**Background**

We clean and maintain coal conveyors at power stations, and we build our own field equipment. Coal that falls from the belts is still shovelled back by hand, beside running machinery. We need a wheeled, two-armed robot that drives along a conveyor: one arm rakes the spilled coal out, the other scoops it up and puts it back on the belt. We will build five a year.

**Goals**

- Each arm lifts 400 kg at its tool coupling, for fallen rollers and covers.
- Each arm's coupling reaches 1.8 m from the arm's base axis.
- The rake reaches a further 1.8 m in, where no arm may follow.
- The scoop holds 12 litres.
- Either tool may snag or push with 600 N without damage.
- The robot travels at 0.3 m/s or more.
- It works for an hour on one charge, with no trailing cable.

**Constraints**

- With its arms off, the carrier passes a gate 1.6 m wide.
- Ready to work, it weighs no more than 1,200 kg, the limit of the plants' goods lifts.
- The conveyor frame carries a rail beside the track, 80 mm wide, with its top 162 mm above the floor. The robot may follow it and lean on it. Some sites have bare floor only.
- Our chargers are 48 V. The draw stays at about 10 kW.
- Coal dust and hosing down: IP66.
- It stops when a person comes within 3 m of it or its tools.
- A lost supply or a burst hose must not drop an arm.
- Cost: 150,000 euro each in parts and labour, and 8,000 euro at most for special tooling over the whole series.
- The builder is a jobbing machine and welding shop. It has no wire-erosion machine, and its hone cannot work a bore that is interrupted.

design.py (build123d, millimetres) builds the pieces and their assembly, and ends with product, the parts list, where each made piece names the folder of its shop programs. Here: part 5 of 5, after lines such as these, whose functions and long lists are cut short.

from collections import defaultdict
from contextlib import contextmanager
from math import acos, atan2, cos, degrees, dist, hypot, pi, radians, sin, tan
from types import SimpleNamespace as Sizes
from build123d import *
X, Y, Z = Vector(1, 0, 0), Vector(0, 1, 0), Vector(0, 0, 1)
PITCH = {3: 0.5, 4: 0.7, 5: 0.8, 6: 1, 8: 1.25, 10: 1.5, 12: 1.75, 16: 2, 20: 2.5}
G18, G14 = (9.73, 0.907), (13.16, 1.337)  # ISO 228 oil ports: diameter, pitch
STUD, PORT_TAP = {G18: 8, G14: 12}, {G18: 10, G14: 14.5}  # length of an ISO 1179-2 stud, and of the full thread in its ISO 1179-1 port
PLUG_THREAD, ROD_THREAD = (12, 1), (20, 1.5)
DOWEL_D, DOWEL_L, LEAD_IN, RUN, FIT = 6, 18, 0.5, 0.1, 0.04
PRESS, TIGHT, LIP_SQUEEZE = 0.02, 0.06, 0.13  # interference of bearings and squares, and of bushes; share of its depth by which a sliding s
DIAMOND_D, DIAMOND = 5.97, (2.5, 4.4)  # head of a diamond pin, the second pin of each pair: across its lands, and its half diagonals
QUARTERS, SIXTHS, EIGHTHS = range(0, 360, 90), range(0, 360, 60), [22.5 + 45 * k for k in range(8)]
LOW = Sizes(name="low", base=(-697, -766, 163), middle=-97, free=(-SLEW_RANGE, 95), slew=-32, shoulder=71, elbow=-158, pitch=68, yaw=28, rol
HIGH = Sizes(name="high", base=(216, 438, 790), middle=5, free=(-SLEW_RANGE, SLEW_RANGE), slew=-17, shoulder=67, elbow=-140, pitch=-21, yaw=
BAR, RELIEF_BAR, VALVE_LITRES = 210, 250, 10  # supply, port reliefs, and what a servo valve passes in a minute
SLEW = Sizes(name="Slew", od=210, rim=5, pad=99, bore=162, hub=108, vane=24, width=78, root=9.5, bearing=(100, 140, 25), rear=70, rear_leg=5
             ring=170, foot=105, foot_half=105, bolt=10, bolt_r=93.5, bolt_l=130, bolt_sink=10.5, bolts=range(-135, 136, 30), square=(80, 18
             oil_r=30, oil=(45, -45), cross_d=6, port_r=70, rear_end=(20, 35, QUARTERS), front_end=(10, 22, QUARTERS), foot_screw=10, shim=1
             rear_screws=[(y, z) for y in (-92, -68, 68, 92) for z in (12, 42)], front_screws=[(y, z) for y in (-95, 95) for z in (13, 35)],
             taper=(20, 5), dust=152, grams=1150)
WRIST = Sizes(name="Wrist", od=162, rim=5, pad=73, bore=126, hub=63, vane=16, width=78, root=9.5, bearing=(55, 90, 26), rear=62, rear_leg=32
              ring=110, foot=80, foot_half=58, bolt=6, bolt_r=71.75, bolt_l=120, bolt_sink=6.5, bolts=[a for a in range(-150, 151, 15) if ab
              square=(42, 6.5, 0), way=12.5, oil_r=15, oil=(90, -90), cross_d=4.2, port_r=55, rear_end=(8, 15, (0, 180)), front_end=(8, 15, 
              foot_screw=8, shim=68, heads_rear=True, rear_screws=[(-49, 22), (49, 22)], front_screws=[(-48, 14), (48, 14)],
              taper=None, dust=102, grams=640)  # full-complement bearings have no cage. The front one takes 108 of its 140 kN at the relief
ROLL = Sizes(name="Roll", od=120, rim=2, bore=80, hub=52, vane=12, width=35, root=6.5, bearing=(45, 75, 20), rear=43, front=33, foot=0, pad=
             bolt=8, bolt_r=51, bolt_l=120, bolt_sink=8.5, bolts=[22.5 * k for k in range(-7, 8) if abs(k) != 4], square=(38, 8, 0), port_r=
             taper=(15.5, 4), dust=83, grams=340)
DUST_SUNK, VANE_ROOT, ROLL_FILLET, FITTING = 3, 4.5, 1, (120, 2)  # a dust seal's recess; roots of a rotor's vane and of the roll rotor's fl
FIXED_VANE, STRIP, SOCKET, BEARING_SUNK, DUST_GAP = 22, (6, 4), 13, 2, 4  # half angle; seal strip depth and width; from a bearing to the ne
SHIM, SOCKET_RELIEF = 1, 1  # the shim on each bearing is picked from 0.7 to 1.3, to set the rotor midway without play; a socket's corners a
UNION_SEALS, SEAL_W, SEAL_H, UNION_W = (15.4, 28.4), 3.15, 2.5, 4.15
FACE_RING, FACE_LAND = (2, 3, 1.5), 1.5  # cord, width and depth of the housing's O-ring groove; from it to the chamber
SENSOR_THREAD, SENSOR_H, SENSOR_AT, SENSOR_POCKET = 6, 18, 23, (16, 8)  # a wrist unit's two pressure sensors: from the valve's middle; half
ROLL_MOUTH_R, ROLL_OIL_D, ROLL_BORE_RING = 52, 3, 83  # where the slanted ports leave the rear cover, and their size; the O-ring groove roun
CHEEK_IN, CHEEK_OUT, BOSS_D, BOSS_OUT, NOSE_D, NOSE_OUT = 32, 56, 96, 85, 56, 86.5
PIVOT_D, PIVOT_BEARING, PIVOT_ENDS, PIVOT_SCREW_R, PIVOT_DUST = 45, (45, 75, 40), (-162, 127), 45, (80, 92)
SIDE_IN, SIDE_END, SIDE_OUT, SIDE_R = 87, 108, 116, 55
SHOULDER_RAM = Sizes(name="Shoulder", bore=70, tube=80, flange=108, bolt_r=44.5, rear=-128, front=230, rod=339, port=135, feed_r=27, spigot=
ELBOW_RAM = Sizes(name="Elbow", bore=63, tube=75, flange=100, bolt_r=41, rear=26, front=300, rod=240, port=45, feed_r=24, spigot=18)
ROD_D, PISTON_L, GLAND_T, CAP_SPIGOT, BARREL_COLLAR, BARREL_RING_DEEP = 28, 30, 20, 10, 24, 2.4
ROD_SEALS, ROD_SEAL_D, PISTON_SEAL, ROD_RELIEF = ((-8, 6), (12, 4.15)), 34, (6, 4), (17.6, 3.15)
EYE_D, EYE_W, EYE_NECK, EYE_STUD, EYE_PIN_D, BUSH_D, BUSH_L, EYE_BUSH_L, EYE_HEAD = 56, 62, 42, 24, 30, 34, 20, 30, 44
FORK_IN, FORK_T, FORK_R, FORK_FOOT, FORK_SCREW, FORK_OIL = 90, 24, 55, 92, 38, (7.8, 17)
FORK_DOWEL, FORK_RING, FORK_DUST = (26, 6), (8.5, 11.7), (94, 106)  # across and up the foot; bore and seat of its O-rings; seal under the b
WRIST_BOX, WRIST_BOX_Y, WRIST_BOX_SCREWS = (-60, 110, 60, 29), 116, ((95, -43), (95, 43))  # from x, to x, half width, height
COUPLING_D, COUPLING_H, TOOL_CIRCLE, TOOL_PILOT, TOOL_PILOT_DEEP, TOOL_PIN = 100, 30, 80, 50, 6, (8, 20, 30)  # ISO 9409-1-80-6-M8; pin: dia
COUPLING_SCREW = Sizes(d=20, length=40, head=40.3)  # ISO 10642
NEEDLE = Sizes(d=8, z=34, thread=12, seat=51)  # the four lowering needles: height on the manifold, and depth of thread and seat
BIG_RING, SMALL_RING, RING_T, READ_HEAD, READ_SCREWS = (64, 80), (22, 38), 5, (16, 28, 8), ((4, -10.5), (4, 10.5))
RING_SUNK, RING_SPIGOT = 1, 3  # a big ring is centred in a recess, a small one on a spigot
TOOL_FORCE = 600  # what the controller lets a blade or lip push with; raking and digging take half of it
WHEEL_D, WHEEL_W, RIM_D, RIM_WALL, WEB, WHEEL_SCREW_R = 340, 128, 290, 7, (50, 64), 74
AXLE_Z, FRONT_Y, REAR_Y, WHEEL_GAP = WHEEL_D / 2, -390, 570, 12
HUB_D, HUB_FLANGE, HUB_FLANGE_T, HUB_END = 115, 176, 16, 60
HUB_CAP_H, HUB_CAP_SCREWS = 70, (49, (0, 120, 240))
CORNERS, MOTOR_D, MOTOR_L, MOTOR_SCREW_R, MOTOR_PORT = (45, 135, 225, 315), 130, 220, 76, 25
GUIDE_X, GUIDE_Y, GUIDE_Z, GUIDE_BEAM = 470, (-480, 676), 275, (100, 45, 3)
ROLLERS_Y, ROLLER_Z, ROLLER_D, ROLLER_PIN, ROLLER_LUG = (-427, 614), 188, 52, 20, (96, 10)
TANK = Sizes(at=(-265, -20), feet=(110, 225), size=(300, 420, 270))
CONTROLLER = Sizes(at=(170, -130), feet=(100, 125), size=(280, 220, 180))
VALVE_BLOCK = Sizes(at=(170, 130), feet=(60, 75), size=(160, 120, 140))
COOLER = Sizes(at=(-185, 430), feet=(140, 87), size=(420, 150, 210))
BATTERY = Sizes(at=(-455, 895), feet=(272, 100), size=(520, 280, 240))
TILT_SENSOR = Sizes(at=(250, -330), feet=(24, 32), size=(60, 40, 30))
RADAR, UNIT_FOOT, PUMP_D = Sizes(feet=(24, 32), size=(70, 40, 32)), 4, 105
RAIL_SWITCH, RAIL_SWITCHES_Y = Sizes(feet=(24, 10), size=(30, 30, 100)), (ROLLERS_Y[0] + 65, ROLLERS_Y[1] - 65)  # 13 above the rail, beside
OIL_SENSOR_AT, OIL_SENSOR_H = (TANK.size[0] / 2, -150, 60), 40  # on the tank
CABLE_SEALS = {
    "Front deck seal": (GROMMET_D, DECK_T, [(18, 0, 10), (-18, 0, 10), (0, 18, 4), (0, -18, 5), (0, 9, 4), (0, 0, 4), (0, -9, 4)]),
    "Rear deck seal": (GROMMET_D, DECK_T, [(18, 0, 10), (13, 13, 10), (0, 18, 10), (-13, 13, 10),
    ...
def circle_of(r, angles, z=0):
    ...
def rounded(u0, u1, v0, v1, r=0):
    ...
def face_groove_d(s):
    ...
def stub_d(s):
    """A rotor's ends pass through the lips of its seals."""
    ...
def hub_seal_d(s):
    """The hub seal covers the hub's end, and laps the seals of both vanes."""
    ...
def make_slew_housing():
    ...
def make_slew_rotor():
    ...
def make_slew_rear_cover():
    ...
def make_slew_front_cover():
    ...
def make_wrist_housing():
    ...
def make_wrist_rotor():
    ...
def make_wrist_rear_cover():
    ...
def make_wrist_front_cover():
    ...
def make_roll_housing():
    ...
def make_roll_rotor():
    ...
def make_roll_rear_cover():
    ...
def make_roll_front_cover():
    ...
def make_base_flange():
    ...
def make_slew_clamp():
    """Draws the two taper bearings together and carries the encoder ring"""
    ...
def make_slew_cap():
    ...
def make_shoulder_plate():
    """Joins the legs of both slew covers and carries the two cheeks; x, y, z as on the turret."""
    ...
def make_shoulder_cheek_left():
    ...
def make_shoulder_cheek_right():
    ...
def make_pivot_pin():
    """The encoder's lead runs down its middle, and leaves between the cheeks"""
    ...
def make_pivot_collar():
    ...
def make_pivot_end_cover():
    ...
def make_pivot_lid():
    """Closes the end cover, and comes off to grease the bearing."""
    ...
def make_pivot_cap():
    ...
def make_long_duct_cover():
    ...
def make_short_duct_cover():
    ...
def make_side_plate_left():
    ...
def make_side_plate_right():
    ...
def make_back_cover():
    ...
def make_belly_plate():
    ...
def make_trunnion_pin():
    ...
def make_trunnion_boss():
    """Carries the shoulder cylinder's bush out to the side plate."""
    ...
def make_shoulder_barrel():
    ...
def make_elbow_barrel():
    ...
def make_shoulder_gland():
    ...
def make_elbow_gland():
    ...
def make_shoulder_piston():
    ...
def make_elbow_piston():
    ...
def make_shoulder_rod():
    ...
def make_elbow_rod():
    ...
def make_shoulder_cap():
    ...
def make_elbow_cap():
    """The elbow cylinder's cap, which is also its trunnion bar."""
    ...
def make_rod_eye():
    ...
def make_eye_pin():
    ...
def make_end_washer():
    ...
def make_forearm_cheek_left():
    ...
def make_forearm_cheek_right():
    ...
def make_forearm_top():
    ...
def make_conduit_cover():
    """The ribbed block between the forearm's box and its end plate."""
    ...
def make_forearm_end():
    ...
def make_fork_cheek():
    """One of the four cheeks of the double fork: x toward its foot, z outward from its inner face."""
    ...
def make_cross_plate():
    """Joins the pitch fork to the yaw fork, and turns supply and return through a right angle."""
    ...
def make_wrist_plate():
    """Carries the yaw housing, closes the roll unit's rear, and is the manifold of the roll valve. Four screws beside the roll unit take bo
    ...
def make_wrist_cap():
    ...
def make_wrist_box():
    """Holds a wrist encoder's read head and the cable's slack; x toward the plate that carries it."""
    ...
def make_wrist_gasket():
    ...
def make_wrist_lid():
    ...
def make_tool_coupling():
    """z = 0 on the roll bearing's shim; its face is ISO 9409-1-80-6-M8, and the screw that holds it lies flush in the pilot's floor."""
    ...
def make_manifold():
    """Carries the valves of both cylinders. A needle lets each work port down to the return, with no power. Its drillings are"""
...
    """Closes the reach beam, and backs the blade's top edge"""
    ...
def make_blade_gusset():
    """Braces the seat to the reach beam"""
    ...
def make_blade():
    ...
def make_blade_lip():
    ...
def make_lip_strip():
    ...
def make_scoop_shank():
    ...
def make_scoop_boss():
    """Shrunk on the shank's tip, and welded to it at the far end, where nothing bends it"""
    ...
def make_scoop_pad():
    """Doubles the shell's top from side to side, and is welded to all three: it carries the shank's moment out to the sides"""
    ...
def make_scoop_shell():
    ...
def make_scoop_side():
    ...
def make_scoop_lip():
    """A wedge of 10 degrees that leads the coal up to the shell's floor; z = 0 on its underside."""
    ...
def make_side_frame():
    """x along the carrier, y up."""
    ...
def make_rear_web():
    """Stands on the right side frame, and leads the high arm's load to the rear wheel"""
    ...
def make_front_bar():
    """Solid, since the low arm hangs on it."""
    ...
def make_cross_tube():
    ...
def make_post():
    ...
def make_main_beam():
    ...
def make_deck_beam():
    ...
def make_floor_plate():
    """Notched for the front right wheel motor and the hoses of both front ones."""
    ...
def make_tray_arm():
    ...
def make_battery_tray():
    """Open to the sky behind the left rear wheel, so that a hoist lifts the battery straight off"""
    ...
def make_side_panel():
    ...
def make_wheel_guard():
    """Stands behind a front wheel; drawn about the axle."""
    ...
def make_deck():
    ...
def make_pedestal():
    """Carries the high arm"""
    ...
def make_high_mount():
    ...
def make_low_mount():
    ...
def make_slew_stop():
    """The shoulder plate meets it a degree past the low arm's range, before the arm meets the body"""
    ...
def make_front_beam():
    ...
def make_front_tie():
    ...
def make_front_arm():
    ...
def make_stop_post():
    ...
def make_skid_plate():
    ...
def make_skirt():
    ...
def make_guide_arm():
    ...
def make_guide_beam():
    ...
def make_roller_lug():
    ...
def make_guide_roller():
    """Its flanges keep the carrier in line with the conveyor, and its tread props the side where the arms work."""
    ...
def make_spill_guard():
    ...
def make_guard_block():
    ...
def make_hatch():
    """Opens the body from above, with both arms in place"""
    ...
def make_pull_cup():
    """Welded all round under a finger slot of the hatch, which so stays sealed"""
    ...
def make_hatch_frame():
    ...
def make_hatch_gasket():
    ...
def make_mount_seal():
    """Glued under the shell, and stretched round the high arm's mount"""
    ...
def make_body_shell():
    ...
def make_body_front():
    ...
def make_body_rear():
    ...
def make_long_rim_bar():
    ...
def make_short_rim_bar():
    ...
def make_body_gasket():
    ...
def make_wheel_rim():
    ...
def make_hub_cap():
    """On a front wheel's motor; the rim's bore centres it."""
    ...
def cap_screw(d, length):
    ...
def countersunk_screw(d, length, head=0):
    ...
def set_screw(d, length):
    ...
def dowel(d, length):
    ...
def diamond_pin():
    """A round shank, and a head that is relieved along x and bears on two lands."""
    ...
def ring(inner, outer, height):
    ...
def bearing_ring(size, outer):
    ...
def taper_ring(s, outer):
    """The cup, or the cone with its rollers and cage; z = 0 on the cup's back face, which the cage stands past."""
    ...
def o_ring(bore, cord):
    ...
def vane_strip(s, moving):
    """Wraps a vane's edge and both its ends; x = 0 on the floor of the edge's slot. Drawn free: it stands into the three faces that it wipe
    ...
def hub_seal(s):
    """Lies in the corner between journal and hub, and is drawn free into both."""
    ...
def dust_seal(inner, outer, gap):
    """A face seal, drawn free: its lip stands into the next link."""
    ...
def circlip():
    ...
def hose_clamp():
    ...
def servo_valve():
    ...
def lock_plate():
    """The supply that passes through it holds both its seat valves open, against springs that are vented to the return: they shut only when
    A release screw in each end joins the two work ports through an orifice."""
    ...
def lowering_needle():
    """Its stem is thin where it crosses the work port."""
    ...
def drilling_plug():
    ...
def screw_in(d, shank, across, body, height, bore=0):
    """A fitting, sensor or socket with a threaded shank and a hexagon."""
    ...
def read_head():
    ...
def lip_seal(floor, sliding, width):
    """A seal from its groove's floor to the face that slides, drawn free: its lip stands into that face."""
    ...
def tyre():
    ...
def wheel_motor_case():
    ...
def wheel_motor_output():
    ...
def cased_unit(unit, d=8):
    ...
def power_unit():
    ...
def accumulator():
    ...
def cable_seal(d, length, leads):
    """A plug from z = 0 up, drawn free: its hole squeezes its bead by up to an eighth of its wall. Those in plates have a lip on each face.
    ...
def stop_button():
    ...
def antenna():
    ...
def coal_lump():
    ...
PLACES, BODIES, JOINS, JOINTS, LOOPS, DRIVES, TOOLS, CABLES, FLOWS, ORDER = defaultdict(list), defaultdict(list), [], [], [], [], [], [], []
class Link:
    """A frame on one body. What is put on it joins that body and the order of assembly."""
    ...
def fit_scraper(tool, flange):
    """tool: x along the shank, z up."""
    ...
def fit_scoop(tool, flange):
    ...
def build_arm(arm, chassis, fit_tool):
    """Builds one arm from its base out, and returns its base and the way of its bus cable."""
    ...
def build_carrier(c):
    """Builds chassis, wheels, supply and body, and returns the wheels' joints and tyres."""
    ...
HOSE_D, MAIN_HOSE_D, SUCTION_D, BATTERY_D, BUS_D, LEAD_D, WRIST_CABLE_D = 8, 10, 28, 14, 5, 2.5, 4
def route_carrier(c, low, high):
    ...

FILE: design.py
# ================================================================ materials and bought parts
AL, AL_HARD, AL_SHEET, STEEL, ALLOY = "aluminium 6061-T6", "aluminium 7075-T6", "aluminium 5052-H32", "structural steel S355", "alloy steel 42CrMo4"
BRIGHT, DARK, BLACK, BLACKENED = "aluminium", "#4a4c50 anodised aluminium", "#2c2d30 anodised aluminium", "blackened steel"
GREY, PALE, SOOT = "#8a8a86 paint", "#c4c7cb paint", "#3a3a3a paint"

MADE = {
    (ALLOY, "#5c5e61 phosphated steel"): ["Slew housing", "Wrist housing", "Rod eye"],
    (ALLOY, "#4a4c50 phosphated steel"): ["Fork cheek"],
    (ALLOY, PALE): ["Scoop shank"],
    (ALLOY, "steel"): ["Slew rotor", "Wrist rotor", "Roll rotor", "Pivot pin"],
    (ALLOY, "nickel"): ["Wrist front cover", "Tool coupling", "Roll housing", "Base flange", "Slew clamp", "Trunnion pin", "Eye pin", "End washer"],
    (ALLOY, "#44464a chrome"): ["Shoulder rod", "Elbow rod"],
    (ALLOY, BLACKENED): ["Elbow cap"],
    (STEEL, BLACKENED): ["Shoulder barrel", "Elbow barrel", "Shoulder cap", "Trunnion boss"],
    ("ductile iron", BLACKENED): ["Shoulder gland", "Elbow gland", "Shoulder piston", "Elbow piston"],
    (AL_HARD, BRIGHT): ["Slew rear cover", "Slew front cover", "Wrist rear cover", "Roll rear cover", "Roll front cover", "Shoulder plate",
                        "Shoulder cheek left", "Shoulder cheek right", "Side plate left", "Side plate right", "Forearm cheek left", "Forearm cheek right",
                        "Forearm end", "Wrist plate", "Scoop lip"],
    (AL_HARD, DARK): ["Cross plate"],
    (AL_HARD, "#8f8d88 anodised aluminium"): ["Blade"],
    (AL, BRIGHT): ["Pivot collar", "Pivot end cover", "Long duct cover", "Short duct cover", "Belly plate", "Hub cap", "Lip strip"],
    (AL, DARK): ["Slew cap", "Pivot cap", "Pivot lid", "Wrist cap", "Wrist box", "Wrist lid", "Conduit cover", "Manifold", "Valve box", "Box lid"],
    (AL, BLACK): ["Wheel rim"],
    (AL, PALE): ["Long rim bar", "Short rim bar", "Hatch frame", "Pull cup"],
    (AL_SHEET, BRIGHT): ["Forearm top", "Scoop shell", "Scoop side", "Scoop pad"],
    (AL_SHEET, DARK): ["Back cover"],
    (AL_SHEET, PALE): ["Body shell", "Body front", "Body rear", "Hatch"],
    (STEEL, SOOT): ["Scraper shank", "Beam collar", "Scraper beam", "Knee plate", "Knee lug", "Reach beam", "Blade seat", "Blade gusset", "Long strut", "Middle strut", "Front strut", "Truss node"],
    (STEEL, GREY): ["Side frame", "Rear web", "Front bar", "Cross tube", "Post", "Floor plate", "Side panel", "Wheel guard", "Deck", "Main beam", "Deck beam", "Pedestal",
                    "High mount", "Front arm", "Front tie", "Guide arm", "Roller lug", "Guard block", "Tray arm", "Battery tray", "Slew stop"],
    (STEEL, PALE): ["Tool flange", "Scoop boss", "Low mount", "Front beam", "Stop post", "Skid plate", "Skirt", "Guide beam", "Spill guard"],
    ("acetal (POM)", "black plastic"): ["Guide roller"],
    ("TPU", "black rubber"): ["Blade lip"],
    ("rubber NBR", "black rubber"): ["Body gasket", "Hatch gasket", "Box gasket", "Wrist gasket", "Mount seal"],
    ("FR4", "green"): ["Valve board"],
}
# Cap screws are class 12.9 and go in with thread locker, as do the rods' threads. Every fitting, sensor and plug has a captive seal that bears on a flat face.
FASTENERS = {"Screw": ("ISO4762", cap_screw), "Countersunk screw": ("ISO10642", countersunk_screw), "Set screw": ("ISO4026", set_screw)}


def thread(male, size, start, end):
    return {"male": male, "d": size[0], "pitch": size[1], "from": list(start), "to": list(end)}


def catalogue():
    """Every bought part, screws included: its shape, and what it is sold as."""
    parts = {}

    def buy(name, shape, sold_as, material=None, finish=None, **more):
        parts[name] = shape, {"bought": sold_as, **({"material": material, "finish": finish or material} if material else {}), **more}

    def seal(name, bore, cord):
        buy(name, o_ring(bore, cord), f"ORING {bore:g}x{cord:g}")

    def bearing(name, size, sold_as, grams, taper=None):
        for ring_name, outer in (("inner", False), ("outer", True)):
            buy(f"{name} {ring_name}", taper_ring(taper, outer) if taper else bearing_ring(size, outer), f"{sold_as} {size[0]}x{size[1]}x{size[2]}", "steel",
                grams=round(grams * ((0.75, 0.25)[outer] if taper else 0.5)))

    def screwed(name, size, shank, body, sold_as, grams, finish="zinc steel"):
        buy(name, screw_in(size[0], shank, *body), sold_as, "steel", finish, grams=grams, threads=[thread(True, size, (0, 0, 0), (0, 0, -shank))])

    def rubber(name, shape, sold_as):
        buy(name, shape, sold_as, "rubber NBR", "black rubber")

    # Each bearing is drawn as two rings, its rollers in one with the inner
    for s, sold_as in ((SLEW, "taper roller bearing 32920"), (WRIST, "cylindrical roller bearing NCF 3011, full complement,"), (ROLL, "taper roller bearing 32009")):
        shaft, outer, _ = s.bearing
        bearing(f"{s.name} bearing", s.bearing, sold_as, s.grams, s if s.taper else None)
        seal(f"{s.name} face ring", face_groove_d(s) - 2 * FACE_RING[0], FACE_RING[0])
        rubber(f"{s.name} hub seal", hub_seal(s), f"vane actuator corner seal {shaft} x {hub_seal_d(s):g}, 350 bar")
        for name, moving in (("vane", True), ("stop", False)):
            rubber(f"{s.name} {name} strip", vane_strip(s, moving), f"PTFE-faced wrap-round {name} seal, {STRIP[1]} wide, for a vane of {s.width}, 350 bar")
        centred = round(stub_d(s) + 0.6, 1)  # on the journal's lead-in
        buy(f"{s.name} shim", ring(centred, s.shim, SHIM), f"precision shim ring {centred:g} x {s.shim} x {SHIM}", "steel")
        rubber(f"{s.name} dust seal", dust_seal(outer + 1, s.dust + 0.3, gap := DUST_GAP - BEARING_SUNK + DUST_SUNK), f"axial face seal {outer + 1} x {s.dust} x {gap}")
        if s.foot:
            rubber(f"{s.name} union seal", lip_seal(shaft + 2 * SEAL_H, shaft, SEAL_W), f"rotary union seal {shaft} x {shaft + 2 * SEAL_H:g}, 350 bar")
    for c in (SHOULDER_RAM, ELBOW_RAM):
        seal(f"{c.name} barrel ring", c.bore + 1, 3)
        rubber(f"{c.name} piston seal", lip_seal(c.bore - 2 * PISTON_SEAL[1], c.bore, PISTON_SEAL[0]), f"piston seal {c.bore} x {c.bore - 2 * PISTON_SEAL[1]} x {PISTON_SEAL[0]}, 350 bar")
    for name, (_, width) in zip(("Rod seal", "Rod wiper"), ROD_SEALS):
        rubber(name, lip_seal(ROD_SEAL_D, ROD_D - RUN, width), f"{name.lower()} {ROD_D} x {ROD_SEAL_D} x {width:.0f}")
    rubber("Pivot dust seal", dust_seal(PIVOT_DUST[0] + RUN, PIVOT_DUST[1], SIDE_IN - BOSS_OUT), f"axial face seal {PIVOT_DUST[0]} x {PIVOT_DUST[1]} x {SIDE_IN - BOSS_OUT}")
    box_gap = WRIST_BOX_Y - FORK_IN - FORK_T
    rubber("Box dust seal", dust_seal(*FORK_DUST, box_gap), f"axial face seal {FORK_DUST[0]} x {FORK_DUST[1]} x {box_gap}")
    for name, size in CABLE_SEALS.items():
        rubber(name, cable_seal(*size), f"split cable grommet {size[0]}, {len(size[2])}-way")
    seal("Port ring", 7, 1.5)
    seal("Fork ring", FORK_RING[0], 1.5)
    seal("Roll bore ring", ROLL_BORE_RING - 2 * FACE_RING[0], FACE_RING[0])
    seal("Slew cap ring", SLEW.bearing[1], FACE_RING[0])
    seal("Rod ring", 17.5, 1.5)
    buy("Dowel", dowel(DOWEL_D, DOWEL_L), f"ISO2338 {DOWEL_D}x{DOWEL_L}")
    buy("Diamond pin", diamond_pin(), f"hardened diamond locating pin {DOWEL_D} x {DOWEL_L}, straight, shank m6, head {DIAMOND_D}", "steel")
    buy("Tool pin", dowel(*TOOL_PIN[:2]), f"ISO2338 {TOOL_PIN[0]}x{TOOL_PIN[1]}")
    d, length = COUPLING_SCREW.d, COUPLING_SCREW.length
    buy("Coupling screw", countersunk_screw(d, length, COUPLING_SCREW.head), f"countersunk socket screw M{d}x{length}, class 12.9", "steel", BLACKENED,
        threads=[thread(True, (d, PITCH[d]), (0, 0, -11), (0, 0, -length))])
    buy("Circlip shim", ring(ROLL.bearing[0] + RUN, ROLL.shim, SHIM), f"shim DIN 988 {ROLL.bearing[0]} x {ROLL.shim} x {SHIM}", "steel")
    buy("Circlip", circlip(), "circlip DIN 471 45 x 1.75", "spring steel", BLACKENED, flexible=True)
    buy("Hose clamp", hose_clamp(), f"twin hose clamp for 2 x {MAIN_HOSE_D}", "PP", "black plastic")
    bearing("Pivot bearing", PIVOT_BEARING, "double-row cylindrical roller bearing NNCF 5009, full complement,", 710)  # holds its side plate square to the pin, with no thrust to spread it
    for name, length in (("Trunnion bush", BUSH_L), ("Eye bush", EYE_BUSH_L)):  # sold oversize, for an H7 seat
        buy(name, ring(EYE_PIN_D, BUSH_D + TIGHT, length), f"PTFE-lined wrapped bush {EYE_PIN_D} x {BUSH_D} x {length}", "phosphor bronze", "bronze")
    buy("Roller pin", dowel(ROLLER_PIN, GUIDE_BEAM[0] + 2 * ROLLER_LUG[1]), f"ISO2338 {ROLLER_PIN}x{GUIDE_BEAM[0] + 2 * ROLLER_LUG[1]}")
    buy("Servo valve", servo_valve(), f"miniature servo valve {BAR} bar {VALVE_LITRES} L/min, 10 mA in 100 ohm", "stainless steel 304", "steel", grams=130)
    buy("Lock plate", lock_plate(), f"sandwich plate with two supply-piloted, vented seat valves, two {RELIEF_BAR} bar relief and make-up inserts and a manual release",
        "stainless steel 304", "steel", grams=100)
    buy("Lowering needle", lowering_needle(), f"manual lowering needle M{NEEDLE.d} with captive stem seal, 350 bar", "steel", BLACKENED,
        threads=[thread(True, (NEEDLE.d, PITCH[NEEDLE.d]), (0, 0, 0), (0, 0, -NEEDLE.thread))])
    screwed("Hose fitting", G18, STUD[G18], (14, 12, 16, 4), "swivel hose fitting G1/8 with captive seal (ISO 1179-2), 350 bar", 22)
    screwed("Burst valve", G18, STUD[G18], (14, 12, 16, 4), "hose burst valve G1/8 with hose end and captive seal, shuts at 15 L/min, 350 bar", 26)
    screwed("Main fitting", G14, STUD[G14], (19, 15, 16, 6), "swivel hose fitting G1/4 with captive seal (ISO 1179-2), 350 bar", 34)
    screwed("Pressure sensor", (SENSOR_THREAD, PITCH[SENSOR_THREAD]), 5, (11, 12, SENSOR_H), "pressure sensor 12 x 18, M6 with captive seal, 350 bar, 5 V", 12, "steel")
    screwed("Breather", (8, 1.25), 8, (10, 9, 18, 3), "membrane breather M8, IP67", 8, "nickel")
    buy("Drilling plug", drilling_plug(), "flanged screw plug M12x1 with captive seal, 400 bar", "steel", threads=[thread(True, PLUG_THREAD, (0, 0, 0), (0, 0, -8))])
    for name, size, height in (("Big encoder ring", BIG_RING, RING_T + RING_SUNK), ("Small encoder ring", SMALL_RING, RING_T)):
        buy(name, ring(*size, height), f"magnetic ring for absolute encoder, {size[0]} x {size[1]}", "steel", "black plastic")
    buy("Read head", read_head(), "absolute magnetic encoder read head, 18 bit, 5 V 0.5 W, IP67", "FR4", "green plastic", grams=8)
    buy("Tyre", tyre(), f"antistatic urethane tread for bonding, {WHEEL_D} x {WHEEL_W} x {RIM_D}", "TPU", "#262626 rubber")
    motor = "hydraulic wheel motor 160 cm3, 400 Nm, with spring-applied brake and speed sensor"
    buy("Wheel motor", wheel_motor_case(), motor, "cast iron", SOOT, grams=17000, threads=[thread(False, (10, 1.5), p, (*p[:2], 3)) for p in circle_of(MOTOR_SCREW_R, CORNERS, -WHEEL_GAP)])
    buy("Wheel motor output", wheel_motor_output(), motor, "steel", BLACKENED, grams=4500,
        threads=[thread(False, (12, 1.75), p, (*p[:2], WEB[0] - HUB_FLANGE_T)) for p in circle_of(WHEEL_SCREW_R, SIXTHS, WEB[0])]
        + [thread(False, (5, 0.8), p, (*p[:2], HUB_END - 10)) for p in circle_of(*HUB_CAP_SCREWS, HUB_END)])
    buy("Power unit", power_unit(), "hydraulic power unit: oil-cooled 48 V 9 kW motor with thermistor and inverter, pressure-compensated pump 22 L/min at 210 bar", "steel", "#27476e paint", grams=46000)
    buy("Tank", cased_unit(TANK), "oil tank 30 L with breather and level switch, filled", "steel", GREY, grams=36000,
        threads=[thread(False, G14, OIL_SENSOR_AT, Vector(OIL_SENSOR_AT) - X * PORT_TAP[G14])])
    screwed("Temperature sensor", G14, STUD[G14], (19, 18, OIL_SENSOR_H), "oil temperature sensor G1/4 with captive seal and a cut-out contact at 80 C, 24 V", 70, "steel")
    buy("Main controller", cased_unit(CONTROLLER), "sealed main controller with safety-rated logic, 250 A contactor and fuse, two-channel safety relay, radio with remote stop, and 48 V to 24 V 25 A converter", "steel", PALE, grams=9000)
    buy("Valve block", cased_unit(VALVE_BLOCK), "valve block with 3 um pressure filter, 230 bar relief, 24 V dump valve and four pressure-compensated travel valves", "steel", grams=13000)
    buy("Accumulator", accumulator(), "diaphragm accumulator 2 L, 250 bar", "steel", "#b02a22 paint", grams=7000)
    buy("Cooler", cased_unit(COOLER), "oil cooler 9 kW at 45 K, with two fans of 24 V 100 W, IP68", AL, BLACK, grams=11000)
    buy("Battery", cased_unit(BATTERY, 6), "LiFePO4 battery 48 V 150 Ah, 250 A, with fuse, protection, thermistor and charging socket, IP67", "steel", PALE, grams=63000)
    buy("Radar", cased_unit(RADAR, 5), "safety radar, 9 m range, 100 degrees wide, with switchable fields, 24 V 2 W, IP67", "PC", "light grey plastic", grams=150)
    buy("Rail switch", cased_unit(RAIL_SWITCH, 4), "inductive safety switch, 20 mm range, 24 V 0.5 W, IP68", "PBT-GF30", "black plastic", grams=180)
    buy("Antenna", antenna(), "low-profile radio antenna with gasket, M22 stud and coaxial lead, IP67", "PC", "light grey plastic", grams=70, threads=[thread(True, (22, 1.5), (0, 0, 0), (0, 0, -14))])
    buy("Tilt sensor", cased_unit(TILT_SENSOR, 5), "two-channel safety tilt sensor, 24 V 1 W, IP67", "PC", "light grey plastic", grams=150)
    buy("Stop button", stop_button(), "emergency stop button 22 mm, two contacts, 24 V, IP66", "PC", "red plastic", grams=60, threads=[thread(True, (22, 1.5), (0, 0, 0), (0, 0, -14))])
    for name, holds in (("Button nut", "stop button"), ("Antenna nut", "antenna")):
        buy(name, ring(22, 30, 5), f"ring nut M22x1.5 for the {holds}", "PA6", "black plastic", threads=[thread(False, (22, 1.5), (0, 0, 5), (0, 0, 0))])
    buy("Terminal block", plate(rounded(-6, 6, -20, 20, 1), 10), "gel-filled miniature terminal block, 16 ways, IP67", "PA6", "light grey plastic", grams=8)
    buy("Coal", coal_lump(), "lump of coal", "coal", "#141414 rubber", grams=160, prop=True)
    for name in PLACES:
        kind, _, size = name.rpartition(" M")
        if kind in FASTENERS:
            buy(name, FASTENERS[kind][1](*map(int, size.split("x"))), f"{FASTENERS[kind][0]} M{size}")
    return parts


def move(seconds, low=(0,) * 6, high=(0,) * 6, travel=0):
    axes = ("slew", "shoulder", "elbow", "pitch", "yaw", "roll")
    return {"move": {f"{arm} {axis}": angle for arm, angles in (("low", low), ("high", high)) for axis, angle in zip(axes, angles)} | {"roll": travel}, "seconds": seconds}


def copies(name, shape=None):
    shape = shape or bought[name][0]
    return [place * shape for place in PLACES[name]]


if __name__ == "__main__":
    chassis = Link("chassis")
    wheels = build_carrier(chassis)
    route_carrier(chassis, build_arm(LOW, chassis, fit_scraper), build_arm(HIGH, chassis, fit_scoop))
    bought = catalogue()
    assembly = Compound(children=[
        *copies("Side frame", make_side_frame()),  # Side frame
        *copies("Front bar", make_front_bar()),  # Front bar
        *copies("Cross tube", make_cross_tube()),  # Cross tube
        *copies("Wheel guard", make_wheel_guard()),  # Wheel guard
        *copies("Post", make_post()),  # Post
        *copies("Floor plate", make_floor_plate()),  # Floor plate
        *copies("Side panel", make_side_panel()),  # Side panel
        *copies("Front arm", make_front_arm()),  # Front arm
        *copies("Low mount", make_low_mount()),  # Low mount
        *copies("Slew stop", make_slew_stop()),  # Slew stop
        *copies("Tray arm", make_tray_arm()),  # Tray arm
        *copies("Battery tray", make_battery_tray()),  # Battery tray
        *copies("Front beam", make_front_beam()),  # Front beam
        *copies("Front tie", make_front_tie()),  # Front tie
        *copies("Skid plate", make_skid_plate()),  # Skid plate
        *copies("Stop post", make_stop_post()),  # Stop post
        *copies("Rear web", make_rear_web()),  # Rear web
        *copies("Guide arm", make_guide_arm()),  # Guide arm
        *copies("Skirt", make_skirt()),  # Skirt
        *copies("Deck", make_deck()),  # Deck
        *copies("Pedestal", make_pedestal()),  # Pedestal
        *copies("Main beam", make_main_beam()),  # Main beam
        *copies("Deck beam", make_deck_beam()),  # Deck beam
        *copies("High mount", make_high_mount()),  # High mount
        *copies("Guide beam", make_guide_beam()),  # Guide beam
        *copies("Roller lug", make_roller_lug()),  # Roller lug
        *copies("Guard block", make_guard_block()),  # Guard block
        *copies("Spill guard", make_spill_guard()),  # Spill guard
        *copies("Guide roller", make_guide_roller()),  # Guide roller
        *copies("End washer", make_end_washer()),  # End washer
        *copies("Hub cap", make_hub_cap()),  # Hub cap
        *copies("Wheel rim", make_wheel_rim()),  # Wheel rim
        *copies("Body gasket", make_body_gasket()),  # Body gasket
        *copies("Body shell", make_body_shell()),  # Body shell
        *copies("Body front", make_body_front()),  # Body front
        *copies("Body rear", make_body_rear()),  # Body rear
        *copies("Long rim bar", make_long_rim_bar()),  # Long rim bar
        *copies("Short rim bar", make_short_rim_bar()),  # Short rim bar
        *copies("Hatch frame", make_hatch_frame()),  # Hatch frame
        *copies("Mount seal", make_mount_seal()),  # Mount seal
        *copies("Hatch gasket", make_hatch_gasket()),  # Hatch gasket
        *copies("Hatch", make_hatch()),  # Hatch
        *copies("Pull cup", make_pull_cup()),  # Pull cup
        *copies("Slew rear cover", make_slew_rear_cover()),  # Slew rear cover
        *copies("Slew housing", make_slew_housing()),  # Slew housing
        *copies("Slew rotor", make_slew_rotor()),  # Slew rotor
        *copies("Slew front cover", make_slew_front_cover()),  # Slew front cover
        *copies("Base flange", make_base_flange()),  # Base flange
        *copies("Slew clamp", make_slew_clamp()),  # Slew clamp
        *copies("Slew cap", make_slew_cap()),  # Slew cap
        *copies("Shoulder plate", make_shoulder_plate()),  # Shoulder plate
        *copies("Shoulder cheek left", make_shoulder_cheek_left()),  # Shoulder cheek left
        *copies("Shoulder cheek right", make_shoulder_cheek_right()),  # Shoulder cheek right
        *copies("Side plate right", make_side_plate_right()),  # Side plate right
        *copies("Short duct cover", make_short_duct_cover()),  # Short duct cover
        *copies("Long duct cover", make_long_duct_cover()),  # Long duct cover
        *copies("Trunnion pin", make_trunnion_pin()),  # Trunnion pin
        *copies("Shoulder barrel", make_shoulder_barrel()),  # Shoulder barrel
        *copies("Trunnion boss", make_trunnion_boss()),  # Trunnion boss
        *copies("Shoulder cap", make_shoulder_cap()),  # Shoulder cap
        *copies("Shoulder rod", make_shoulder_rod()),  # Shoulder rod
        *copies("Rod eye", make_rod_eye()),  # Rod eye
        *copies("Shoulder gland", make_shoulder_gland()),  # Shoulder gland
        *copies("Shoulder piston", make_shoulder_piston()),  # Shoulder piston
        *copies("Wrist rear cover", make_wrist_rear_cover()),  # Wrist rear cover
        *copies("Wrist housing", make_wrist_housing()),  # Wrist housing
        *copies("Wrist rotor", make_wrist_rotor()),  # Wrist rotor
        *copies("Wrist front cover", make_wrist_front_cover()),  # Wrist front cover
        *copies("Forearm end", make_forearm_end()),  # Forearm end
        *copies("Forearm cheek left", make_forearm_cheek_left()),  # Forearm cheek left
        *copies("Forearm cheek right", make_forearm_cheek_right()),  # Forearm cheek right
        *copies("Forearm top", make_forearm_top()),  # Forearm top
        *copies("Box gasket", make_box_gasket()),  # Box gasket
        *copies("Valve box", make_valve_box()),  # Valve box
        *copies("Conduit cover", make_conduit_cover()),  # Conduit cover
        *copies("Elbow barrel", make_elbow_barrel()),  # Elbow barrel
        *copies("Elbow cap", make_elbow_cap()),  # Elbow cap
        *copies("Elbow rod", make_elbow_rod()),  # Elbow rod
        *copies("Elbow gland", make_elbow_gland()),  # Elbow gland
        *copies("Elbow piston", make_elbow_piston()),  # Elbow piston
        *copies("Eye pin", make_eye_pin()),  # Eye pin
        *copies("Side plate left", make_side_plate_left()),  # Side plate left
        *copies("Belly plate", make_belly_plate()),  # Belly plate
        *copies("Back cover", make_back_cover()),  # Back cover
        *copies("Manifold", make_manifold()),  # Manifold
        *copies("Pivot pin", make_pivot_pin()),  # Pivot pin
        *copies("Pivot collar", make_pivot_collar()),  # Pivot collar
        *copies("Pivot end cover", make_pivot_end_cover()),  # Pivot end cover
        *copies("Pivot lid", make_pivot_lid()),  # Pivot lid
        *copies("Pivot cap", make_pivot_cap()),  # Pivot cap
        *copies("Fork cheek", make_fork_cheek()),  # Fork cheek
        *copies("Wrist cap", make_wrist_cap()),  # Wrist cap
        *copies("Wrist box", make_wrist_box()),  # Wrist box
        *copies("Wrist gasket", make_wrist_gasket()),  # Wrist gasket
        *copies("Wrist lid", make_wrist_lid()),  # Wrist lid
        *copies("Wrist plate", make_wrist_plate()),  # Wrist plate
        *copies("Roll rear cover", make_roll_rear_cover()),  # Roll rear cover
        *copies("Roll housing", make_roll_housing()),  # Roll housing
        *copies("Roll rotor", make_roll_rotor()),  # Roll rotor
        *copies("Roll front cover", make_roll_front_cover()),  # Roll front cover
        *copies("Tool coupling", make_tool_coupling()),  # Tool coupling
        *copies("Cross plate", make_cross_plate()),  # Cross plate
        *copies("Box lid", make_box_lid()),  # Box lid
        *copies("Valve board", make_valve_board()),  # Valve board
        *copies("Tool flange", make_tool_flange()),  # Tool flange
        *copies("Scraper shank", make_scraper_shank()),  # Scraper shank
        *copies("Beam collar", make_beam_collar()),  # Beam collar
        *copies("Scraper beam", make_scraper_beam()),  # Scraper beam
        *copies("Knee plate", make_knee_plate()),  # Knee plate
        *copies("Reach beam", make_reach_beam()),  # Reach beam
        *copies("Knee lug", make_knee_lug()),  # Knee lug
        *copies("Middle strut", make_middle_strut()),  # Middle strut
        *copies("Front strut", make_front_strut()),  # Front strut
        *copies("Truss node", make_truss_node()),  # Truss node
        *copies("Long strut", make_long_strut()),  # Long strut
        *copies("Blade seat", make_blade_seat()),  # Blade seat
        *copies("Blade gusset", make_blade_gusset()),  # Blade gusset
        *copies("Blade", make_blade()),  # Blade
        *copies("Blade lip", make_blade_lip()),  # Blade lip
        *copies("Lip strip", make_lip_strip()),  # Lip strip
        *copies("Scoop shank", make_scoop_shank()),  # Scoop shank
        *copies("Scoop boss", make_scoop_boss()),  # Scoop boss
        *copies("Scoop shell", make_scoop_shell()),  # Scoop shell
        *copies("Scoop side", make_scoop_side()),  # Scoop side
        *copies("Scoop lip", make_scoop_lip()),  # Scoop lip
        *copies("Scoop pad", make_scoop_pad()),  # Scoop pad
        *copies("Accumulator"),  # Accumulator
        *copies("Antenna"),  # Antenna
        *copies("Antenna nut"),  # Antenna nut
        *copies("Base seal"),  # Base seal
        *copies("Battery"),  # Battery
        *copies("Battery lead seal"),  # Battery lead seal
        *copies("Big encoder ring"),  # Big encoder ring
        *copies("Box dust seal"),  # Box dust seal
        *copies("Breather"),  # Breather
        *copies("Burst valve"),  # Burst valve
        *copies("Button nut"),  # Button nut
        *copies("Circlip"),  # Circlip
        *copies("Circlip shim"),  # Circlip shim
        *copies("Coal"),  # Coal
        *copies("Cooler"),  # Cooler
        *copies("Countersunk screw M10x25"),  # Countersunk screw M10x25
        *copies("Countersunk screw M4x12"),  # Countersunk screw M4x12
        *copies("Countersunk screw M5x16"),  # Countersunk screw M5x16
        *copies("Countersunk screw M5x20"),  # Countersunk screw M5x20
        *copies("Countersunk screw M5x25"),  # Countersunk screw M5x25
        *copies("Countersunk screw M5x50"),  # Countersunk screw M5x50
        *copies("Countersunk screw M5x8"),  # Countersunk screw M5x8
        *copies("Countersunk screw M6x16"),  # Countersunk screw M6x16
        *copies("Countersunk screw M8x20"),  # Countersunk screw M8x20
        *copies("Countersunk screw M8x30"),  # Countersunk screw M8x30
        *copies("Coupling screw"),  # Coupling screw
        *copies("Diamond pin"),  # Diamond pin
        *copies("Dowel"),  # Dowel
        *copies("Drilling plug"),  # Drilling plug
        *copies("Drive seal"),  # Drive seal
        *copies("Elbow barrel ring"),  # Elbow barrel ring
        *copies("Elbow piston seal"),  # Elbow piston seal
        *copies("Eye bush"),  # Eye bush
        *copies("Forearm seal"),  # Forearm seal
        *copies("Fork ring"),  # Fork ring
        *copies("Fork seal"),  # Fork seal
        *copies("Front deck seal"),  # Front deck seal
        *copies("Hose clamp"),  # Hose clamp
        *copies("Hose fitting"),  # Hose fitting
        *copies("Lock plate"),  # Lock plate
        *copies("Lowering needle"),  # Lowering needle
        *copies("Main controller"),  # Main controller
        *copies("Main fitting"),  # Main fitting
        *copies("Manifold seal"),  # Manifold seal
        *copies("Pedestal grommet"),  # Pedestal grommet
        *copies("Pitch box seal"),  # Pitch box seal
        *copies("Pivot bearing inner"),  # Pivot bearing inner
        *copies("Pivot bearing outer"),  # Pivot bearing outer
        *copies("Pivot dust seal"),  # Pivot dust seal
        *copies("Pivot pin seal"),  # Pivot pin seal
        *copies("Port ring"),  # Port ring
        *copies("Power unit"),  # Power unit
        *copies("Pressure sensor"),  # Pressure sensor
        *copies("Radar"),  # Radar
        *copies("Rail switch"),  # Rail switch
        *copies("Read head"),  # Read head
        *copies("Rear deck seal"),  # Rear deck seal
        *copies("Return seal"),  # Return seal
        *copies("Rod ring"),  # Rod ring
        *copies("Rod seal"),  # Rod seal
        *copies("Rod wiper"),  # Rod wiper
        *copies("Roll bearing inner"),  # Roll bearing inner
        *copies("Roll bearing outer"),  # Roll bearing outer
        *copies("Roll bore ring"),  # Roll bore ring
        *copies("Roll dust seal"),  # Roll dust seal
        *copies("Roll face ring"),  # Roll face ring
        *copies("Roll hub seal"),  # Roll hub seal
        *copies("Roll lead seal"),  # Roll lead seal
        *copies("Roll shim"),  # Roll shim
        *copies("Roll stop strip"),  # Roll stop strip
        *copies("Roll vane strip"),  # Roll vane strip
        *copies("Roller pin"),  # Roller pin
        *copies("Screw M10x130"),  # Screw M10x130
        *copies("Screw M10x25"),  # Screw M10x25
        *copies("Screw M10x30"),  # Screw M10x30
        *copies("Screw M10x35"),  # Screw M10x35
        *copies("Screw M10x40"),  # Screw M10x40
        *copies("Screw M10x50"),  # Screw M10x50
        *copies("Screw M12x30"),  # Screw M12x30
        *copies("Screw M12x35"),  # Screw M12x35
        *copies("Screw M20x55"),  # Screw M20x55
        *copies("Screw M3x12"),  # Screw M3x12
        *copies("Screw M3x8"),  # Screw M3x8
        *copies("Screw M4x10"),  # Screw M4x10
        *copies("Screw M4x12"),  # Screw M4x12
        *copies("Screw M4x25"),  # Screw M4x25
        *copies("Screw M4x40"),  # Screw M4x40
        *copies("Screw M5x10"),  # Screw M5x10
        *copies("Screw M5x16"),  # Screw M5x16
        *copies("Screw M5x22"),  # Screw M5x22
        *copies("Screw M5x60"),  # Screw M5x60
        *copies("Screw M5x70"),  # Screw M5x70

        *copies("Screw M6x10"),  # Screw M6x10
        *copies("Screw M6x120"),  # Screw M6x120
        *copies("Screw M6x14"),  # Screw M6x14
        *copies("Screw M6x16"),  # Screw M6x16
        *copies("Screw M6x20"),  # Screw M6x20
        *copies("Screw M6x35"),  # Screw M6x35
        *copies("Screw M6x45"),  # Screw M6x45
        *copies("Screw M8x10"),  # Screw M8x10
        *copies("Screw M8x120"),  # Screw M8x120
        *copies("Screw M8x16"),  # Screw M8x16
        *copies("Screw M8x25"),  # Screw M8x25
        *copies("Screw M8x35"),  # Screw M8x35
        *copies("Screw M8x40"),  # Screw M8x40
        *copies("Servo valve"),  # Servo valve
        *copies("Set screw M10x25"),  # Set screw M10x25
        *copies("Set screw M6x16"),  # Set screw M6x16
        *copies("Shoulder barrel ring"),  # Shoulder barrel ring
        *copies("Shoulder piston seal"),  # Shoulder piston seal
        *copies("Slew bearing inner"),  # Slew bearing inner
        *copies("Slew bearing outer"),  # Slew bearing outer
        *copies("Slew cap ring"),  # Slew cap ring
        *copies("Slew cap seal"),  # Slew cap seal
        *copies("Slew dust seal"),  # Slew dust seal
        *copies("Slew face ring"),  # Slew face ring
        *copies("Slew hub seal"),  # Slew hub seal
        *copies("Slew shim"),  # Slew shim
        *copies("Slew stop strip"),  # Slew stop strip
        *copies("Slew union seal"),  # Slew union seal
        *copies("Slew vane strip"),  # Slew vane strip
        *copies("Small encoder ring"),  # Small encoder ring
        *copies("Stop button"),  # Stop button
        *copies("Tank"),  # Tank
        *copies("Temperature sensor"),  # Temperature sensor
        *copies("Terminal block"),  # Terminal block
        *copies("Tilt sensor"),  # Tilt sensor
        *copies("Tool pin"),  # Tool pin
        *copies("Trunnion bush"),  # Trunnion bush
        *copies("Tyre"),  # Tyre
        *copies("Valve block"),  # Valve block
        *copies("Wheel motor"),  # Wheel motor
        *copies("Wheel motor output"),  # Wheel motor output
        *copies("Wrist bearing inner"),  # Wrist bearing inner
        *copies("Wrist bearing outer"),  # Wrist bearing outer
        *copies("Wrist dust seal"),  # Wrist dust seal
        *copies("Wrist face ring"),  # Wrist face ring
        *copies("Wrist hub seal"),  # Wrist hub seal
        *copies("Wrist shim"),  # Wrist shim
        *copies("Wrist stop strip"),  # Wrist stop strip
        *copies("Wrist union seal"),  # Wrist union seal
        *copies("Wrist vane strip"),  # Wrist vane strip
        *copies("Yaw box seal"),  # Yaw box seal
    ])

    pieces = {name: {"folder": name.lower().replace(" ", "_"), "material": material, "finish": finish} for (material, finish), names in MADE.items() for name in names}
    pieces |= {name: words for name, (_, words) in bought.items()}
    relief = ROD_RELIEF[1]
    for c in (SHOULDER_RAM, ELBOW_RAM):
        pieces[f"{c.name} rod"]["threads"] = [thread(True, ROD_THREAD, (0, 0, -relief), (0, 0, 2 - PISTON_L)), thread(True, ROD_THREAD, (0, 0, c.rod + relief), (0, 0, c.rod + EYE_STUD))]
        pieces[f"{c.name} piston"]["threads"] = [thread(False, ROD_THREAD, (0, 0, -relief), (0, 0, -PISTON_L))]
    pieces["Rod eye"]["threads"] = [thread(False, ROD_THREAD, (0, 0, -EYE_NECK), (0, 0, -BUSH_D / 2))]

    product = {
        "name": "Two-armed hydraulic coal recovery robot",
        "yearly": 5,
        "pieces": pieces,
        "bodies": dict(BODIES),
        "joins": JOINS,
        "joints": JOINTS,
        "loops": LOOPS,
        "drives": DRIVES,
        "tools": TOOLS,
        "rolls": {"along": [0, 1, 0], "wheels": wheels},
        # Rails: 48 V, 210 A at most, from the battery, through the controller's fuse and contactor, to the power unit's inverter (2 x 50 mm2).
        # 24 V 25 A from the controller's converter to the valve block's solenoids (7 A), the cooler's fans (8.5 A), the seven radars, the tilt sensor,
        # the rail switches, the wheel motors' speed sensors and, with CAN, up each arm's bus cable (1 A) to its two valve boards. 5 V 0.6 A from each
        # board's regulator to its encoders and pressure sensors. The radio's antenna stands outside, on the body's top.
        # The board on the upper arm drives the slew, shoulder and elbow valves (10 mA each) and reads those three encoders and the cylinders' four
        # pressure sensors. The board on the forearm drives the pitch, yaw and roll valves and reads their encoders and the four pressure sensors of
        # pitch and yaw; yaw and roll share one cable through both wrist rotors. Past TOOL_FORCE the wrist gives way, and arm and carrier stop.
        # The plug that ends the bus in the forearm board's second bus socket is left out
        # Each of the four wheel motors has a travel valve of its own, whose pressure lifts its spring brake. The carrier steers by skidding:
        # a turn on the spot takes 310 Nm at each front wheel, at a friction of 0.6.
        # Stop: both buttons, the radio stop, the tilt sensor (3 degrees), the oil's cut-out and the radars open the safety relay, which drops the
        # contactor, the arms' 24 V and the dump valve. After a tilt stop the radio's hold-to-run key allows inward moves alone.
        # The radars' fields close all round and reach 3 m past the tools. The joint angles mask only the arms' own echoes, never what lies beyond them.
        # The supply pressure holds the lock plates open, whichever way the load pulls. When it is dumped they shut the oil in at each axis, and the
        # wheel brakes close; a burst valve in each cylinder port shuts if its hose fails. Without power, the needles in the manifold's sides lower
        # shoulder and elbow, and a lock plate's release screw frees its axis.
        # The arms have no mechanical brakes, so the tools are set down before the robot is switched off.
        # Oil: the pump's 22 L/min runs two axes at full speed, or all at a share of it; the accumulator covers short peaks. The cooler takes the
        # motor's whole 9 kW. The tank's sensor halves all speeds from 70 C and cuts out at 80 C; its level switch stops the pump.
        "cables": CABLES,
        "order": ORDER,
        "show": [
            move(1.0, low=(-12, -7, 8, -1.4, 0, 0)),  # the scraper reaches out and drops to the floor
            move(1.3, low=(7, -3, 2, -1.4, 6, 0), high=(0, 5, 4, -7, 0, 0)),  # it rakes the coal to the scoop
            move(1.0, low=(-10, 0, 0, 6, 0, 8), high=(0, 6, 7, -9, -28, 0)),  # the scoop takes it up
            move(1.4, low=(-10, 0, 0, 6, 0, 0), high=(12, 2, 70, -62, -40, 0)),  # and lifts it over the conveyor
            move(1.0, low=(-10, 0, 0, 6, 0, 0), high=(12, 2, 70, -62, 35, 50), travel=150),  # tips it out
            move(1.5, travel=400),  # and the carrier drives on
        ],
        "spec": {"grams": 900000, "volts": 48, "watts": 10000, "ip": 66, "flows": FLOWS, "loads": [
            *[{"in": f"{name}-1", "bar": BAR} for name in ("Shoulder barrel", "Elbow barrel", "Slew housing", "Wrist housing", "Roll housing")],
            {"on": "Blade-1", "newtons": TOOL_FORCE, "way": [0, -1, 0]},  # snagged while raking coal
            {"on": "Scoop shell-1", "newtons": TOOL_FORCE, "way": [0, 1, 0]},  # pushing into a packed heap
            {"on": "Tool coupling-2", "newtons": 3900, "way": [0, 0, -1]},
        ]},
    }
